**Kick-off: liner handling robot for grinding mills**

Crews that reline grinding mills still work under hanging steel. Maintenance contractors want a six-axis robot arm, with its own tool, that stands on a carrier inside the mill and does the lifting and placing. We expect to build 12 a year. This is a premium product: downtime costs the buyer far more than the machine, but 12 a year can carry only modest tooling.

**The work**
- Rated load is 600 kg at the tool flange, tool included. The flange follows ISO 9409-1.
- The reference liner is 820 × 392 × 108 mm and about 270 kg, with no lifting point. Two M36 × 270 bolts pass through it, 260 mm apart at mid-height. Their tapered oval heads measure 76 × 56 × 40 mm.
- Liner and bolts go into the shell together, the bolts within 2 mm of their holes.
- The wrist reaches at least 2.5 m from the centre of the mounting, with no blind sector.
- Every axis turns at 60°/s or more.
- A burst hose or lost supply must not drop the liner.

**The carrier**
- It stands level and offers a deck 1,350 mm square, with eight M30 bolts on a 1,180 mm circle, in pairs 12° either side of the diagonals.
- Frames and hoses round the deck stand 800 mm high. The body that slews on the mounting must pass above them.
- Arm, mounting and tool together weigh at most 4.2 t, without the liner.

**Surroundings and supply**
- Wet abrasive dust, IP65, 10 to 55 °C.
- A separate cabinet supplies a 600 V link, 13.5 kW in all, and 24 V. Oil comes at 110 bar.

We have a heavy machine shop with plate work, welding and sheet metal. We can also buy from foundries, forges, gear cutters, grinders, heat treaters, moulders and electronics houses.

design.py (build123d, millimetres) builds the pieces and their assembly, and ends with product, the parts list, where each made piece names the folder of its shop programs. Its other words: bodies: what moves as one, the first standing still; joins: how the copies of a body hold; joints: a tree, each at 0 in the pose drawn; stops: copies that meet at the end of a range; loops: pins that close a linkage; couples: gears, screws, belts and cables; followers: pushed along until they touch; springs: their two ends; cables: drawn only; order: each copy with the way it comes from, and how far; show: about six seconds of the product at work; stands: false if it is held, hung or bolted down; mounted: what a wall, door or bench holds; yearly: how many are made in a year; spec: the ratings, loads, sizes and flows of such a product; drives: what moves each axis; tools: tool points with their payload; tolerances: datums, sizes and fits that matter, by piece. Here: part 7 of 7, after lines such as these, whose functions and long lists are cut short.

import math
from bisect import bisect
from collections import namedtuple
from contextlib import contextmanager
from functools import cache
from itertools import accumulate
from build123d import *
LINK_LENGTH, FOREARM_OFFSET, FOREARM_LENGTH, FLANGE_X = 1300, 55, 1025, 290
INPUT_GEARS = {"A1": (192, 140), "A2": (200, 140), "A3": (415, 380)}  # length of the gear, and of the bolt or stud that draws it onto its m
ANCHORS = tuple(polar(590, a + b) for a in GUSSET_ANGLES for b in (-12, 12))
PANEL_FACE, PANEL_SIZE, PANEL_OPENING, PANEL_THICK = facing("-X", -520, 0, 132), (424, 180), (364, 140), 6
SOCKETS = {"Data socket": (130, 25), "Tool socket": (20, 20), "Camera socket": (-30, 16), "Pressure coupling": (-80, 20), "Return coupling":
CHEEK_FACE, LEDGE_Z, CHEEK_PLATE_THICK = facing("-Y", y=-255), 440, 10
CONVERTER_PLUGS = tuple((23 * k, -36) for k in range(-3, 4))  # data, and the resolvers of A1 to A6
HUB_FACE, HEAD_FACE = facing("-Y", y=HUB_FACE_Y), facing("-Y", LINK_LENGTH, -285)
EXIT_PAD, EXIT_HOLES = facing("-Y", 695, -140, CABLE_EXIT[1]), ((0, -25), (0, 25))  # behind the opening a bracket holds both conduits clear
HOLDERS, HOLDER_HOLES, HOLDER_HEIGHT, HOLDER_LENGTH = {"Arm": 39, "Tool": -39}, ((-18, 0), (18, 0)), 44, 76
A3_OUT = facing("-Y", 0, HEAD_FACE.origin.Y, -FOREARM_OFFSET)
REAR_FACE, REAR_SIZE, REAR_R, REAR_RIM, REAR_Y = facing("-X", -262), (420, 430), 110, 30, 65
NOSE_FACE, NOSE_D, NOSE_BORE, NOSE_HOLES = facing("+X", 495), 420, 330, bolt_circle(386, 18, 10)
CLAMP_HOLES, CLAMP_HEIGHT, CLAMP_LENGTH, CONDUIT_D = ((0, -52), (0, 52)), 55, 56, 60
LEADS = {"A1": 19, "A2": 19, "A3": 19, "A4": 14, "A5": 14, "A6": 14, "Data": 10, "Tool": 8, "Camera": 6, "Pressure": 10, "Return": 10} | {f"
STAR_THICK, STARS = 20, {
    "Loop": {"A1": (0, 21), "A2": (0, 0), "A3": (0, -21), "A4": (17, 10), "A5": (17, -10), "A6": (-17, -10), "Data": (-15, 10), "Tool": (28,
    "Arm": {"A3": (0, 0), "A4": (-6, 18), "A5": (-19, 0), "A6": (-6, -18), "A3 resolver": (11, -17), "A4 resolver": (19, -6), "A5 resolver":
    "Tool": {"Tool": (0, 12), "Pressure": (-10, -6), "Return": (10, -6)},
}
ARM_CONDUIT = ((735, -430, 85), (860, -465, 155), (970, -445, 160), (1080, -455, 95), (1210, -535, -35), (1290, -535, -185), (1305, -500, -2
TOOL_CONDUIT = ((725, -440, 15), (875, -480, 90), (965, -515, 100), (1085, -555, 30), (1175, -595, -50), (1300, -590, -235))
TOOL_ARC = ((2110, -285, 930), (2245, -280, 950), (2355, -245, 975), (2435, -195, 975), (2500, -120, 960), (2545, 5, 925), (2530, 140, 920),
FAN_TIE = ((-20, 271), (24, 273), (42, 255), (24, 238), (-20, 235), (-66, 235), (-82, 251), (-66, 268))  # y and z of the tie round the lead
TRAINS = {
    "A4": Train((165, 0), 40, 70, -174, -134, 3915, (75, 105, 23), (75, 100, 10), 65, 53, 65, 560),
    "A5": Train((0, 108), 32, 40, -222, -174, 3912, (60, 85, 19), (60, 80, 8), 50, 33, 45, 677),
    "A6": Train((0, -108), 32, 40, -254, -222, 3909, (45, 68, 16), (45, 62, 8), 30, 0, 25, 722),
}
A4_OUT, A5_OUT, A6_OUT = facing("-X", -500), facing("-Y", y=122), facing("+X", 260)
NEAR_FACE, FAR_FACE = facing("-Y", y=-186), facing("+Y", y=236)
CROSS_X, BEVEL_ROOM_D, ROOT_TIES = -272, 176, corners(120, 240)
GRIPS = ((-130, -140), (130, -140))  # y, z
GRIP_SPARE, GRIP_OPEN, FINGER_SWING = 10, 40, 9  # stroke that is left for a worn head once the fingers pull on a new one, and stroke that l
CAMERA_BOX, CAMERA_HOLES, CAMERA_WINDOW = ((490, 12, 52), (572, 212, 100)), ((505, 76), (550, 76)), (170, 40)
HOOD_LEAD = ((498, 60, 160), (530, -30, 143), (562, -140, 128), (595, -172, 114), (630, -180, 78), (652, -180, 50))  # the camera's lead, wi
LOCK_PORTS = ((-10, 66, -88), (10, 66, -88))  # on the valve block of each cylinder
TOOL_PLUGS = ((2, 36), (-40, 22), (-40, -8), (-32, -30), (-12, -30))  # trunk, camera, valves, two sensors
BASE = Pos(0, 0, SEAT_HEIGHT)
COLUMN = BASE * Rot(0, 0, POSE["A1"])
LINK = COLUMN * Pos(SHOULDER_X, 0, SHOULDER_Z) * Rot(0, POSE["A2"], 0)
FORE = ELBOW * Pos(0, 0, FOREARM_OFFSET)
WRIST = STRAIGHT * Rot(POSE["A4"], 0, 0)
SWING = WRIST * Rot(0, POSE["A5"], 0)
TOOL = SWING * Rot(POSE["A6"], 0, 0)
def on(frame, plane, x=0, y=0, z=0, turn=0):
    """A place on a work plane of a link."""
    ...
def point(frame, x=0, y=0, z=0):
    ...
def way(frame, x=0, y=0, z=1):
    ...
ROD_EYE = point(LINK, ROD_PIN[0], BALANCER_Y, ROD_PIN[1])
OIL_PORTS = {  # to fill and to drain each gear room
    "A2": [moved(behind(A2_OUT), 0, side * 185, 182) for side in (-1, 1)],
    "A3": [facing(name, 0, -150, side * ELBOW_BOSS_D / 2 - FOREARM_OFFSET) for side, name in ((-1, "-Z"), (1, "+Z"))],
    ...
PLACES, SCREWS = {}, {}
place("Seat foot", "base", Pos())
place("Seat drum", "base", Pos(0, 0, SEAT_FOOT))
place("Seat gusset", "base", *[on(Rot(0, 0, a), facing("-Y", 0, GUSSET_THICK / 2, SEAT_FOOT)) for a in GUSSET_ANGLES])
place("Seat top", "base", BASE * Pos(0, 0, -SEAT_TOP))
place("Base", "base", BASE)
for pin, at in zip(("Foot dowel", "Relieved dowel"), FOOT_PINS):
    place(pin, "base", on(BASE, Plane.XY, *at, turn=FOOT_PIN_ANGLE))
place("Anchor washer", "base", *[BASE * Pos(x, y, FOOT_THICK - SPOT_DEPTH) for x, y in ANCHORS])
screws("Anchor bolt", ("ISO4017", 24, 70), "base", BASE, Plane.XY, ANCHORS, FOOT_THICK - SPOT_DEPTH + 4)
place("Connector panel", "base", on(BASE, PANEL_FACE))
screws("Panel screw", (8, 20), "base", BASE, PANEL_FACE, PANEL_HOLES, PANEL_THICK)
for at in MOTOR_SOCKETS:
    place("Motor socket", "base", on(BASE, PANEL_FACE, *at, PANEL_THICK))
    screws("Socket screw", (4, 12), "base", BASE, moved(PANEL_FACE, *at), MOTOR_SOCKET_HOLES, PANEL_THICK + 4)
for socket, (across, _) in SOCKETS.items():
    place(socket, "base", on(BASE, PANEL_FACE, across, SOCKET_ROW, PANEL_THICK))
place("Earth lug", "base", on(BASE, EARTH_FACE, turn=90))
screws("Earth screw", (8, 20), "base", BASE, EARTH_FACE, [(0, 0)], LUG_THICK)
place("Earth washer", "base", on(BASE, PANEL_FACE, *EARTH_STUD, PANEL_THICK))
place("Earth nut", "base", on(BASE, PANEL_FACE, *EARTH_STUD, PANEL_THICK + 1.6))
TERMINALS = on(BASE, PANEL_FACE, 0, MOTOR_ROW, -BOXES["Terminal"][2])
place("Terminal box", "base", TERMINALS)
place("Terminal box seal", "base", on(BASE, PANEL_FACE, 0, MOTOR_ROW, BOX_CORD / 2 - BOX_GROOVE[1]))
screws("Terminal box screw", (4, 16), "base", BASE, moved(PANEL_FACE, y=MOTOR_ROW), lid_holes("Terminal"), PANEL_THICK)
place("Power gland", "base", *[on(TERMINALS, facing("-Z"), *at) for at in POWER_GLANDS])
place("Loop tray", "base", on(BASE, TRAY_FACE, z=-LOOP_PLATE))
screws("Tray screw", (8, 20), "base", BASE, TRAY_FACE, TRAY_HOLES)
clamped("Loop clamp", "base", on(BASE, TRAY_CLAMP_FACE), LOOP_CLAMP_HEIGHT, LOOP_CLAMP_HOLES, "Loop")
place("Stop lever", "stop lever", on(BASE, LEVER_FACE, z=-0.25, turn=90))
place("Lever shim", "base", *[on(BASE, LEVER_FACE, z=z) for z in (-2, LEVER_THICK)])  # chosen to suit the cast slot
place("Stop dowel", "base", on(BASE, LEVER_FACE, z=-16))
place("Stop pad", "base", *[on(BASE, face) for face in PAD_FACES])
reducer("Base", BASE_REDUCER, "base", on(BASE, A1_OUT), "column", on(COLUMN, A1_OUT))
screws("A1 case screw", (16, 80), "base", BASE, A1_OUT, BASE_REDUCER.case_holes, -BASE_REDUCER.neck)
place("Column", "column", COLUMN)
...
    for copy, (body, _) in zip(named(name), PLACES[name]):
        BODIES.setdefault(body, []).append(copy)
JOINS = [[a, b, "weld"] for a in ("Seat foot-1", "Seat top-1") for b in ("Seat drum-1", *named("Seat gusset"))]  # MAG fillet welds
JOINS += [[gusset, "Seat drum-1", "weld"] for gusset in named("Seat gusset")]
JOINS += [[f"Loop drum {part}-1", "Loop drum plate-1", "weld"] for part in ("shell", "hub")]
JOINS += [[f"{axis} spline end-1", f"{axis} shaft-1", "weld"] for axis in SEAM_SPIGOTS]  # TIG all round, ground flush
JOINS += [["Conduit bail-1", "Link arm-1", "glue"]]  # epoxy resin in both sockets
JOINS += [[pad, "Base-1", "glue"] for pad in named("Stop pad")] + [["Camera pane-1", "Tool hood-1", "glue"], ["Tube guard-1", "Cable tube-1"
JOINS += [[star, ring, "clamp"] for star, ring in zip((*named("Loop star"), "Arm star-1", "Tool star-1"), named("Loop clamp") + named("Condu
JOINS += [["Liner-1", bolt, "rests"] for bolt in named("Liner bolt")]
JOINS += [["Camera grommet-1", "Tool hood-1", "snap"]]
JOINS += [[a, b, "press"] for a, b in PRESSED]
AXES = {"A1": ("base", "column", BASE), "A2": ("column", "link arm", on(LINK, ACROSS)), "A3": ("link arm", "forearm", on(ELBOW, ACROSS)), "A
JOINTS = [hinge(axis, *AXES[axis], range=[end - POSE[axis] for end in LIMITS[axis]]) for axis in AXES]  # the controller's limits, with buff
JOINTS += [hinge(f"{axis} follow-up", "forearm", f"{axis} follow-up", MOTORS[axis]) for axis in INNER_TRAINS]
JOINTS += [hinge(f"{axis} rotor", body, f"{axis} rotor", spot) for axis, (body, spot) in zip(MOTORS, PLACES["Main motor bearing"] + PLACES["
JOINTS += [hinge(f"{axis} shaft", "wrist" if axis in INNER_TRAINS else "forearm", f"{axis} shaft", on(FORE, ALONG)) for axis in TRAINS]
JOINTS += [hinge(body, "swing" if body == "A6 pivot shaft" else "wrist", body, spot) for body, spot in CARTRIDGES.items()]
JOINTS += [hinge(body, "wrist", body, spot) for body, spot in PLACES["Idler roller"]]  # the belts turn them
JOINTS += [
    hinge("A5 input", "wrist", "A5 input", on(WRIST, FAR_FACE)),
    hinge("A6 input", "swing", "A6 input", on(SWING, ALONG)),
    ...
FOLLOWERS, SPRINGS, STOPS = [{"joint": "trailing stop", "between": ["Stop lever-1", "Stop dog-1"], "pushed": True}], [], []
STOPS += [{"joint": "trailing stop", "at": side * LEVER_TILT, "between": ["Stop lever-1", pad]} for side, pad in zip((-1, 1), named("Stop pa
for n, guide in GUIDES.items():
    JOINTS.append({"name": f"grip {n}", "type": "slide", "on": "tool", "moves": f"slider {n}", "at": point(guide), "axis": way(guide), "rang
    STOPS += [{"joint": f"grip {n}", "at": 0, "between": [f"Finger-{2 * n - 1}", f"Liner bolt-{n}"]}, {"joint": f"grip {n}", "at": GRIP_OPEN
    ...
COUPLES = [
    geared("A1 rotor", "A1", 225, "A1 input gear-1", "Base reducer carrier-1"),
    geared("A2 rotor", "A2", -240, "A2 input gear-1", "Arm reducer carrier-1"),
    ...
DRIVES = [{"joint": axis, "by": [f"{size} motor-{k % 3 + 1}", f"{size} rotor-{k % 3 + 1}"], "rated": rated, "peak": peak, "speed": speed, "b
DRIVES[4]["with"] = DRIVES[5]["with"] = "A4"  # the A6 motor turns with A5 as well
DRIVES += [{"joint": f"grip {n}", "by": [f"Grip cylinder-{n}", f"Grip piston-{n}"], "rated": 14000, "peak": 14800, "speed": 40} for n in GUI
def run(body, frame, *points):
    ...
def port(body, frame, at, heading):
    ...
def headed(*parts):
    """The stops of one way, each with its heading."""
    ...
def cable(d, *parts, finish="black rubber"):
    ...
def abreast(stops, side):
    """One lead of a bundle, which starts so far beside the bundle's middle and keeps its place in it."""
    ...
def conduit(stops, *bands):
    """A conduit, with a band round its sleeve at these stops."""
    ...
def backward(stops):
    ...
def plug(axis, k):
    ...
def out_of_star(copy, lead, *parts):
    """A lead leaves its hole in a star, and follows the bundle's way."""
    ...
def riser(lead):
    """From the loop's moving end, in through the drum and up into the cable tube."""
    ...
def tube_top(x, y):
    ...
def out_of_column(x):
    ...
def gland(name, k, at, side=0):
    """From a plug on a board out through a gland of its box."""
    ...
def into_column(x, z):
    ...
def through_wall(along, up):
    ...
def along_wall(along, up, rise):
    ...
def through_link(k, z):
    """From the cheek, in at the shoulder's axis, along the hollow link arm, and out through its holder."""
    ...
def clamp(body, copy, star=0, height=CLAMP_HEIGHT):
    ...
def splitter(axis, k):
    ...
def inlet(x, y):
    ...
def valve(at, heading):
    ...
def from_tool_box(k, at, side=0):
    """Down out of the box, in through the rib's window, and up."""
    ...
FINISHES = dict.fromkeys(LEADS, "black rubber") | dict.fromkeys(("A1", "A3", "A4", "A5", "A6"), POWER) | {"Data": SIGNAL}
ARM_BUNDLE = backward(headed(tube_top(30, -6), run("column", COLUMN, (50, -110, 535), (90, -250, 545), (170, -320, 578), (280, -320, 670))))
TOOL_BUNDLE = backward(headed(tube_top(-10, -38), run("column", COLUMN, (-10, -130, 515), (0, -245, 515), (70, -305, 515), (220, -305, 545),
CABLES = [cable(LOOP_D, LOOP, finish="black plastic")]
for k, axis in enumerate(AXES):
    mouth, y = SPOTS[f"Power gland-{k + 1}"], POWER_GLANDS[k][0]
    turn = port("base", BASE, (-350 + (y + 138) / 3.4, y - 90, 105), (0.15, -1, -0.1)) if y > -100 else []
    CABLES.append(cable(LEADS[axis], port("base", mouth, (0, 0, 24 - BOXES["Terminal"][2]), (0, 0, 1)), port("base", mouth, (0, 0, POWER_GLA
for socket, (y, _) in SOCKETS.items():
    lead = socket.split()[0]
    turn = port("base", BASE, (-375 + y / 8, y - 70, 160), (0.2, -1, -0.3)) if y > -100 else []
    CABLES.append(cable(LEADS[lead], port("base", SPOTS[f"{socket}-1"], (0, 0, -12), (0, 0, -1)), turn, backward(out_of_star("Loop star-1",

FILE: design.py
CABLES += [cable(6, port("base", SPOTS[socket], (side * 40, 0, -24), (0, 0, -1)), run("base", TERMINALS, (-side * 24, -8, 34)), port("base", SPOTS["Earth lug-1"], (16, 0, 18), (0, 0, -1)), finish="#9bb81e rubber") for socket, side in zip(named("Motor socket"), (-1, 1))]
# on the column, from the loop's moving end on
COLUMN_WAYS = {
    "A1": tube_top(-8, 44) + along_wall(-85, 160, 1) + plug("A1", 0),
    "A2": tube_top(-32, 34) + along_wall(-92, 118, 0.5) + along_wall(-150, 135, 0.2) + run("column", COLUMN, (-258, 55, 600), (-272, 140, 680), (-235, 300, 772), (-50, 440, 780), (330, 500, 830)) + plug("A2", 0),
    "Data": tube_top(-10, 0) + out_of_column(20) + backward(gland("Converter", 0, CONVERTER_PLUGS[0])),
    **{lead: backward(out_of_star(f"{star} star-1", lead, bundle)) for star, bundle in (("Arm", ARM_BUNDLE), ("Tool", TOOL_BUNDLE)) for lead in STARS[star] if lead in STARS["Loop"]},
}
CABLES += [cable(LEADS[lead], riser(lead), rest, finish=FINISHES[lead]) for lead, rest in COLUMN_WAYS.items()]
RESOLVER_WAYS = [
    run("column", COLUMN, (20, -278, 720), (-40, -282, 660)) + into_column(-50, 560) + through_wall(13, 15) + plug("A1", 1),
    run("column", COLUMN, (45, -276, 700), (-50, -288, 642)) + into_column(-85, 540) + through_wall(-15, 13) + run("column", COLUMN, (-275, 25, 615), (-285, 120, 712), (-225, 290, 795), (-50, 425, 805), (320, 490, 850)) + plug("A2", 1),
    *[port("column", COLUMN, (225 + 10 * k, -285, 700 + 10 * k), (1, 0, 0)) + backward(out_of_star("Arm star-1", f"A{k + 3} resolver")) for k in range(4)],
]
CABLES += [cable(LEADS[f"A{k} resolver"], gland("Converter", k, CONVERTER_PLUGS[k]), rest) for k, rest in enumerate(RESOLVER_WAYS, 1)]
# the arm conduit, over the bail and under the elbow
ARM_WAY = headed(through_link(1, 36), run("link arm", LINK, *ARM_CONDUIT), run("forearm", FORE, (340, -325, 20)), clamp("forearm", "Conduit clamp-3"), run("forearm", FORE, (345, -230, 255)), port("forearm", SPOTS["Harness splitter-1"], (0, -60, 44), (0, 1, 0)))
# the tool conduit, beside it and then in a free arc; with it fitted the controller keeps A4 and A6 within about 100 degrees of this pose
TOOL_WAY = headed(through_link(2, -36), run("link arm", LINK, *TOOL_CONDUIT), run("forearm", FORE, (425, -355, -15), (505, -305, 35)), clamp("forearm", "Conduit clamp-4"), run("swing", BASE, *TOOL_ARC[:6]), run("tool", BASE, *TOOL_ARC[6:]), port("tool", SPOTS["Conduit inlet-1"], (0, 0, 58), (0, 0, -1)), inlet(0, 0))
CABLES += conduit(ARM_WAY, 8, 14) + conduit(TOOL_WAY, 8, 13, 21, 22, 26)
STRAPPED = (CONDUIT_D + LEADS["Camera"]) / 2
COLUMN_WAYS["Camera"] = abreast(backward(TOOL_BUNDLE), Vector(-18, 0)) + port("column", SPOTS["Conduit clamp-2"], (0, -48, CLAMP_HEIGHT), (1, 0, 0)) + abreast(TOOL_WAY[2:6], way(LINK, 0, 0, -STRAPPED)) + port("link arm", SPOTS["Conduit holder-2"], (0, -46, HOLDER_HEIGHT + 8), (1, 0, 0))

CABLES += [
    cable(
        LEADS["Camera"], riser("Camera"), COLUMN_WAYS["Camera"], abreast(TOOL_WAY[9:16], way(LINK, -0.4, -0.9, 0).normalized() * STRAPPED), port("forearm", SPOTS["Conduit clamp-4"], (0, 48, CLAMP_HEIGHT + 10), (1, 0, 0)), abreast(TOOL_WAY[18:27], Vector(0, 0, STRAPPED)),
        run("tool", SPOTS["Conduit inlet-1"], (60, -30, 135), (32, -42, 75), (38, -44, 38)),
        run("tool", TOOL, *HOOD_LEAD), port("tool", SPOTS["Camera grommet-1"], (0, 0, 5), (0, 0, -1)), port("tool", SPOTS["Camera grommet-1"], (0, 0, -5), (0, 0, -1)), port("tool", TOOL, (530, CAMERA_BOX[0][1], 76), (0, 1, 0)),
    ),
    cable(20, run("tool", TOOL, *HOOD_LEAD[3:5]), finish="black plastic"),
]
FOREARM_WAYS = {"A3": ((150, 30, 262), (50, 250, 215)), "A4": ((120, 0, 258), (-80, 190, 240), (-240, 305, 110)), "A5": ((120, -70, 258), (-120, -70, 250), (-300, -60, 240)), "A6": ((120, -30, 258), (-120, 130, 245), (-255, 280, 195), (-320, 295, -110), (-335, 130, -250))}
for axis, points in FOREARM_WAYS.items():
    lead = headed(splitter(axis, 0), run("forearm", FORE, *points), plug(axis, 0))
    CABLES += [cable(LEADS[axis], lead), cable(LEADS[f"{axis} resolver"], splitter(axis, 1), abreast(lead, Vector(-16, 0))[1:-1], plug(axis, 1))]
CABLES.append(cable(4, run("forearm", FORE, *[(135, y, z) for y, z in FAN_TIE + FAN_TIE[:1]]), finish="black plastic"))
CABLES += [
    cable(8, from_tool_box(2, TOOL_PLUGS[0]), backward(inlet(0, 14))),
    cable(6, from_tool_box(1, TOOL_PLUGS[1]), run("tool", TOOL, (460, 190, 20)), port("tool", TOOL, (CAMERA_BOX[0][0], 185, 76), (1, 0, 0))),
]
for side in (-1, 1):
    CABLES.append(cable(5, from_tool_box(0, TOOL_PLUGS[2], 2.5 * side), run("tool", TOOL, (450, 150, 20 + 4 * side), (416, 20, 60 + 10 * side)), valve((58, 19 * side, 56), (-1, 0, 0))))  # one to each coil
    CABLES.append(cable(10, inlet(7 * side - 4, -8), run("tool", TOOL, (420 + 10 * side, 80, 104 - 8 * side), (392, -40, 124 - 8 * side)), valve((40, 44 - 8 * side, 18), (-1, 0, 0))))  # pressure and return hoses
for n, guide in GUIDES.items():
    rank = GRIPS[n - 1][0] / GRIPS[1][0]
    CABLES.append(cable(3, from_tool_box(3, TOOL_PLUGS[2 + n], 2 * rank), run("tool", TOOL, (450, 198, -20 + 4 * n), (530, GRIPS[n - 1][0] + 68, -10)), port("tool", SPOTS[f"Grip sensor-{n}"], (0, 0, 32), (0, 0, -1))))
    for at in LOCK_PORTS:
        CABLES.append(cable(8, valve((24 * rank + 0.6 * at[0], -62, 20), (0, -1, 0)), port("tool", guide, at, (0, -1, 0))))  # cylinder hoses


# ================================================================ order of assembly
def put(names, travel, along=(0, 0, 1)):
    """Copies come from that way in the first one's own coordinates; a negative travel turns it round."""
    names = named(names) if isinstance(names, str) else names
    return {"put": names, "from": way(SPOTS[names[0]], *along) * math.copysign(1, travel), "travel": abs(travel)}


def steer(names, *moves):
    return {"put": names, "path": [way(SPOTS[names[0]], *move) for move in moves]}


def drive(name, *numbers):
    return put(named(name, *numbers), SCREWS[name][2] + 5)


def plugs(room):
    first = 2 * list(OIL_PORTS).index(room) + 1
    return [put([plug], 20) for plug in named("Oil plug", first, first + 1)]


def built(name, spot, travel, *steps):
    return [{"group": name, "steps": list(steps)}, {"put": [f"@{name}"], "from": way(spot) * math.copysign(1, travel), "travel": abs(travel)}]


def unit_parts(name, k=1, *more):
    return [f"{name} reducer {part}-{k}" for part in ("case", "carrier", "seal")] + named(f"{name} reducer bearing", 2 * k - 1, 2 * k) + list(more)


def motor_parts(size, k):
    return [f"{size} {part}-{k}" for part in ("motor", "motor bearing", "rotor")]


def main_drive(k):
    draw = [put("Draw stud", INPUT_GEARS["A3"][1]), put("Draw nut", 20)] if k == 3 else [drive(f"A{k} draw bolt")]
    return [*built(f"A{k} drive", MOTORS[f"A{k}"], -480, {"put": motor_parts("Main", k)}, put(f"A{k} input gear", 90), put([f"Draw bolt seal-{k}"], 10), *draw), drive(f"A{k} motor screw")]


def end_screw(gear):
    k = list(GEAR_NOSES).index(gear) + 1
    return [put([f"Bevel washer-{k}"], 10), drive("Long bevel screw") if gear == "A5 bevel wheel" else drive("Bevel screw", k)]


def clamp_steps(clamp, k, *star):
    return [put([clamp], 30), drive("Clamp screw", 2 * k - 1, 2 * k), *[put([copy], -25) for copy in star]]


def cartridge_steps(k, pulley, bevel=None):
    steps = [{"put": [f"Cartridge-{k}"]}, put([f"Cartridge seal-{k}"], -40), put(rings(6205, 2 * k), -30), put([f"Bevel shaft-{k}"], 180), put(rings(6205, 2 * k + 1), 70), put([f"Bevel shim-{k}"], -50), put(named("Key", 2 * k + 2, 2 * k + 3), 20, (1, 0, 0))]
    steps += [put(bevel, -60), put([pulley], 60), *end_screw(bevel)] if bevel else [put([pulley], 60)]
    return [*built(f"cartridge {k}", SPOTS[f"Cartridge-{k}"], 200, *steps), drive("Cartridge screw", *range(4 * k - 3, 4 * k + 1))]


def wheel_steps(axis, *inner):
    """A wheel takes its bearing under the press, then the wheels that run in it. Its seat is warmed to 80 C, so the outer ring slides in."""
    inside = wheel_steps(*inner) if inner else [put(rings(61909, 1), -30), put("End cap", -20)]
    return [put(f"{axis} wheel seal", -100), *built(f"{axis} wheel unit", SPOTS[f"{axis} wheel-1"], -100, {"put": [f"{axis} wheel-1"]}, put(rings(TRAINS[axis].number, 1), 90), *inside)]


def welded_shaft(axis, travel):
    return built(f"welded {axis} shaft", SPOTS[f"{axis} shaft-1"], travel, {"put": [f"{axis} shaft-1"]}, put(f"{axis} spline end", -30))


def box_steps(name):
    own = lambda piece: [copy for copy in named(piece) if copy in BODIES[PLACES[f"{name} box"][0][0]]]
    inside = [put(own("Cable gland"), 20), put(own("Standoff"), 50), put(f"{name} board", 50), put(own("Board screw"), 40)]
    lid = [put(f"{name} lid seal", 20), put(f"{name} lid", 20), put(own("Lid screw"), 15)]
    return [*built(f"{name.lower()} electronics", SPOTS[f"{name} box-1"], 80, {"put": [f"{name} box-1"]}, *inside, *lid), drive(f"{name} box screw")]


def belt_steps(k):
    pulleys = [put(named("Pulley washer", 2 * k - 1, 2 * k), 20), drive("Pulley screw", 2 * k - 1, 2 * k)]
    belt = {"put": [f"Toothed belt-{k}"], "in_place": "wound"}  # endless: hung slack on the flanged pulley and slid onto the plain one
    return [*pulleys, belt, put([f"Idler hub-{k}", f"Idler roller-{k}"], 70), drive("Idler screw", k), put([f"Belt cover-{k}"], 80), drive("Belt cover screw", *range(5 * k - 4, 5 * k + 1))]


def gripper_steps(n):
    pair, four = (2 * n - 1, 2 * n), range(4 * n - 3, 4 * n + 1)
    fingers = [{"put": [f"Grip cylinder-{n}", f"Grip piston-{n}"]}, put([f"Slider-{n}"], 40), put([f"Finger-{2 * n}"], 40, (0, 1, 0)), put([f"Finger pin-{2 * n}"], 70), put([f"Finger spring-{n}"], 50), put([f"Finger-{2 * n - 1}"], 40, (0, 1, 0)), put([f"Finger pin-{2 * n - 1}"], 70)]
    return [*built(f"gripper {n}", GUIDES[n], -60, *fingers, put([f"Finger guide-{n}"], 150), drive("Cylinder screw", *four)), drive("Guide screw", *four)]


INTO_THE_FORK = ((0, 0, 74), (28, 0, 0), (0, 0, 100), (450, 0, 0))
WRIST_STEPS = [
    {"put": ["Wrist body-1"]}, put(["Bend buffer-1"], 20), put(["Bend buffer-2"], 20), put(named("Tie plug")[: len(ROOT_TIES)], 100), *plugs("bevel gears"), *plugs("A5"),
    steer(["Bend O-ring-1"], *INTO_THE_FORK), steer(unit_parts("Bend", 1, "A5 input shaft-1"), *INTO_THE_FORK), drive("A5 case screw"), put(["Notch pin-4"], 300), put("Swing dowel", 300),
    *built("pulley support", on(WRIST, FAR_FACE), 80, {"put": ["Pulley support-1"]}, put("Bend seal", -20)), drive("Support screw"), put(rings(6205, 8), 70), put(["Key-11"], 20, (1, 0, 0)), put(["Plain pulley-1"], 60), put(["Carrier cap-1"], -300),
    *cartridge_steps(1, "Flanged pulley-1"), steer(["A5 bevel wheel-1"], (0, 0, -60), (-220, 0, 0)), *end_screw("A5 bevel wheel"),
    *built("swing", on(SWING, A5_OUT), 330, {"put": ["Swing housing-1"]}, put(rings(61918, 1), 40), put("Pivot seal", 30), put(["Gauge cartridge-5"], 240), steer(["Long gauge cartridge-1"], (0, 0, 13), (80, 0, 0)), put("Gauge feeler", -60), *plugs("A6")), drive("A5 carrier screw"),
    put(named("Plate dowel", 3, 4), 30), put("Side arm", 80), drive("Side arm screw"),
    *built(
        "wrist shafts", CROSSING, 150, {"put": ["Root plate-1"]}, put(rings(6009, 1), -40), put("Bearing retainer", 30), drive("Retainer screw"),
        *welded_shaft("A5", -60), put("Large bevel shim", -40), steer(["Key-2"], (8, 0, 0), (0, 0, 40)), *built("hollow pinion", SPOTS["A5 bevel pinion-1"], -60, {"put": ["A5 bevel pinion-1"]}, put(rings(6205, 1), -40), put(["Bore circlip-2"], -30)), put(["Set screw-3"], 20), put(["Set screw-4"], 20),
        *welded_shaft("A6", -950), put(["Bevel shim-4"], -40), put(["Key-3"], 8, (1, 0, 0)), put("A6 bevel pinion", -50), *end_screw("A6 bevel pinion"),
    ), drive("Root screw"),
    *cartridge_steps(2, "Flanged pulley-2", "A6 bevel wheel"), *cartridge_steps(3, "Plain pulley-2", "Pivot bevel pinion"),
    put("Flange O-ring", 20), *built("A6 unit", on(SWING, A6_OUT), 230, {"put": unit_parts("Flange", 1, "A6 input shaft-1")}, put(rings(6308, 1), -90), put("Shaft circlip", 70), put(["Bevel shim-5"], -60), put(["Key-10"], 20, (1, 0, 0)), put("Pivot bevel wheel", -60), *end_screw("Pivot bevel wheel"), put(["Carrier cap-2"], -20)), drive("A6 case screw"),
    put("Tool flange", 30), drive("A6 carrier screw"),
    *belt_steps(1), *belt_steps(2),
    *built("A4 unit", SPOTS["Roll reducer case-1"], 950, {"put": unit_parts("Roll", 1, "A4 input shaft-1")}, *built("A4 tube", SPOTS["A4 shaft-1"], -120, {"put": ["A4 shaft-1"]}, put(["Key-1"], 20, (1, 0, 0)))),
    drive("A4 case screw"), *plugs("A4"), put("Nose flange", -850), drive("A4 carrier screw"),
]
TOOL_STEPS = [
    put("Flange dowel", 30), put("Tool adapter", 90),
    *built("tool frame", on(TOOL, ALONG), 50, {"put": ["Support plate-1"]}, put("Tool rib", 30, (1, 0, 0)), drive("Rib screw"), *box_steps("Tool")),
    drive("Tool screw"), put("Grip valve", 300), drive("Valve screw"), put("Laser camera", 120), drive("Camera screw"),
    *built("grippers", on(TOOL, ALONG), 280, {"put": ["Guide plate-1"]}, *[step for n in GUIDES for step in gripper_steps(n)], put("Grip sensor", 30)), drive("Guide plate screw"),
    put("Tool skirt", 30), drive("Skirt screw"), put("Tool belly", -50), drive("Belly screw"),
    *built("hood", on(TOOL, Plane((0, 0, 0), z_dir=(1, 0, 1))), 250, {"put": ["Tool hood-1"]}, put("Camera pane", -20), put("Camera grommet", 20), put("Conduit inlet", 20), drive("Inlet screw")), drive("Hood screw"),
    put(["Tool side-1"], 30), drive("Side screw", 1, 2, 3, 4), put(["Tool side-2"], -30), drive("Side screw", 5, 6, 7, 8),
    {"group": "load", "steps": [{"put": ["Liner-1"]}, put("Liner bolt", -220)]},
    {"put": ["@load"], "from": way(TOOL, 1, 0, 0), "travel": 80},  # the work is taken up with the fingers open
]
PEDESTAL_STEPS = [
    {"put": ["Base-1"]}, *[put([pad], 200, (1, 0, 0)) for pad in named("Stop pad")], put("Stop lever", 300, (1, 0, 0)), put(["Lever shim-1"], 300, (0, 1, 0)), put(["Lever shim-2"], 300, (0, 1, 0)), put("Stop dowel", 170),
    *built("A1 reducer", BASE, 300, {"put": unit_parts("Base")}, *plugs("A1"), put("Needle bearing", 130), put(["Bore circlip-1"], 100), put(["Input seal-3"], 80), put(["Relieved dowel-2"], 50)), drive("A1 case screw"), put(["Notch pin-1"], 30),
    *built("turret", COLUMN, 300, {"put": ["Column-1"]}, put("Cable tube", -90), {"put": ["Tube guard-1"], "in_place": "threaded"}, put(named("Tie plug")[len(ROOT_TIES) :], 350)), put("A1 carrier screw", 1050),
    *built("loop drum", COLUMN, -220, {"put": ["Loop drum plate-1"]}, put("Loop drum hub", 20), put("Loop drum shell", -20), *clamp_steps("Loop clamp-2", 2, "Loop star-2")), put(["Set screw-1"], 20), put(["Set screw-2"], 20),
]
PANEL_STEPS = [
    {"put": ["Connector panel-1"]}, put("Motor socket", 40), drive("Socket screw"), put([f"{socket}-1" for socket in SOCKETS], 30), put("Earth lug", 20), drive("Earth screw"), put("Earth washer", 40), put("Earth nut", 40),
    *built("terminal box", TERMINALS, -60, {"put": ["Terminal box-1"]}, put("Power gland", 20), put("Terminal box seal", 20)), drive("Terminal box screw"),
]
ORDER = [
    {"put": ["Seat foot-1"]}, put("Seat drum", 50), put("Seat gusset", 550, (0, 1, 0)), put("Seat top", 50), put(["Foot dowel-1", "Relieved dowel-1"], 50),
    put("Loop tray", 30), drive("Tray screw"), *clamp_steps("Loop clamp-1", 1, "Loop star-1"),
    *built("pedestal", BASE, 160, *PEDESTAL_STEPS), *[steer([f"Anchor {part}-{k}"], (0, 0, 80), (x, y, 0)) for k, (x, y) in enumerate(ANCHORS, 1) for part in ("washer", "bolt")],
    *built("panel", on(BASE, PANEL_FACE), 130, *PANEL_STEPS), drive("Panel screw"),
    put("Stop dog", 30), drive("Dog screw"), put(["Gauge cartridge-1"], 20), put(["Link buffer-2"], 800), drive("Buffer screw", 3, 4), *main_drive(1),
    *plugs("A2"), put(["Input seal-1"], 150), put(["Arm O-ring-1"], 80), put(unit_parts("Arm", 1), 200), drive("A2 case screw"), put(["Notch pin-2"], 30),
    *built("link", on(LINK, HUB_FACE), 450, {"put": ["Link arm-1"]}, put("Elbow stop pin", 120), put(["Link buffer-1"], 30), drive("Buffer screw", 1, 2), drive("Boss screw"), put(named("Gauge cartridge", 2, 3), 20)), drive("A2 carrier screw"), *main_drive(2),
    *built("elbow", on(FORE, A3_OUT), -400, {"put": ["Forearm-1"]}, *plugs("A3"), put(["Input seal-2"], 120), put(["Arm O-ring-2"], 20), put(unit_parts("Arm", 2), 120), drive("A3 case screw"), put(["Notch pin-3"], 30), put("Eye bolt", 40), put("Breather", 20), put(["Elbow buffer-1"], 20), put(["Elbow buffer-2"], 20)), drive("A3 carrier screw"), *main_drive(3),
    *built("spur wheels", on(FORE, ALONG), -220, {"put": ["Gear housing-1"]}, *wheel_steps(*TRAINS)), put("Housing screw", 170),
    *built("wrist", on(FORE, ALONG), 780, *WRIST_STEPS), *[drive("Nose screw", k + 1) for k in range(len(NOSE_HOLES))], put(["Gauge cartridge-4"], 50),
    put(named("Plate dowel", 1, 2), 30), *built("motor plate", on(FORE, REAR_FACE), 40, {"put": ["Motor plate-1"]}, put("Stack shim", 30)), drive("Motor plate screw"), *plugs("spur gears"), put("Motor O-ring", -20),
    *[step for k, axis in enumerate(TRAINS, 1) for step in built(f"{axis} drive", MOTORS[axis], -160, {"put": motor_parts("Wrist", k)}, put(f"{axis} pinion", 70), put([f"Pinion washer-{k}"], 90), put([f"Pinion screw-{k}"], 120))], drive("Wrist motor screw"),
    {"put": ["Counterbalance barrel-1", "Counterbalance rod-1"], "from": (0, 0, 1), "travel": 600}, {"put": named("Tail washer"), "from": (0, 0, 1), "travel": 160}, put("Tail pin", 270), put("Rod pin", 220), put("Pin cap", 20), drive("Pin screw"),
    *built("cheek", on(COLUMN, CHEEK_FACE), 40, {"put": ["Cheek plate-1"]}, *box_steps("Converter"), *clamp_steps("Conduit clamp-1", 3, "Arm star-1"), *clamp_steps("Conduit clamp-2", 4, "Tool star-1")), drive("Cheek plate screw"),
    *[{"put": [guard], "in_place": "threaded"} for guard in ("Window guard-1", "Shoulder guard-1")], put("Cheek cover", 100, (0, -1, 0)), drive("Cheek cover screw"),
    *built("conduit exit", on(LINK, EXIT_PAD), 260, {"put": ["Exit bracket-1"]}, put("Conduit holder", 20), drive("Holder screw")), drive("Exit screw"),
    put("Conduit bail", 50, (0, -1, 0)), put("Clamp bracket", 30), drive("Bracket screw"), *clamp_steps("Conduit clamp-3", 5), *clamp_steps("Conduit clamp-4", 6), put("Harness splitter", 30), drive("Splitter screw"),
    *TOOL_STEPS,
]

product = {
    "name": "Mill liner handling robot arm, six axes, 600 kg",
    "yearly": 12,
    "pieces": PIECES,
    "bodies": BODIES,
    "joins": JOINS,
    "joints": JOINTS,
    "stops": STOPS,
    "loops": [{"between": ["rod", "link arm"], "at": ROD_EYE, "axis": way(LINK, 0, 1, 0)}],
    "couples": COUPLES,
    "followers": FOLLOWERS,
    "springs": SPRINGS,
    "drives": DRIVES,
    "tools": [{"on": "Tool flange-1", "at": point(TOOL, FLANGE_X), "payload_kg": 600}],
    "cables": CABLES,
    "order": ORDER,
    "show": [
        {"move": {"A2": -35, "A3": 10, "A5": 20}, "seconds": 1},
        {"move": {"A1": -60, "A2": -55, "A3": -35, "A4": 60, "A5": 60, "A6": -50}, "seconds": 1.5},
        {"move": {"A1": 25, "A2": -30, "A3": -15, "A4": 2, "A5": 44, "A6": -2}, "seconds": 1.5},
        {"move": {"A2": -23, "A3": -28, "A5": 50}, "seconds": 0.8},
        {"move": {f"grip {n}": GRIP_OPEN for n in GUIDES}, "seconds": 0.9},
        {"move": {f"grip {n}": 0 for n in GUIDES}, "seconds": 0.9},
        {"move": {axis: 0 for axis in AXES}, "seconds": 1.2},
    ],
    "tolerances": {"together": [["Forearm", "Motor plate"], ["Wrist body", "Side arm"]]},
    "stands": False,
    "mounted": ["Seat foot-1"],
    # 2650 kg for the arm; the seat (590 kg) and the tool (120 kg) are estimates, and the liner is not counted
    "spec": {"grams": 3360000, "volts": 600, "watts": 13500, "ip": 65, "ambient": 55, "celsius": [10, 55]},
}
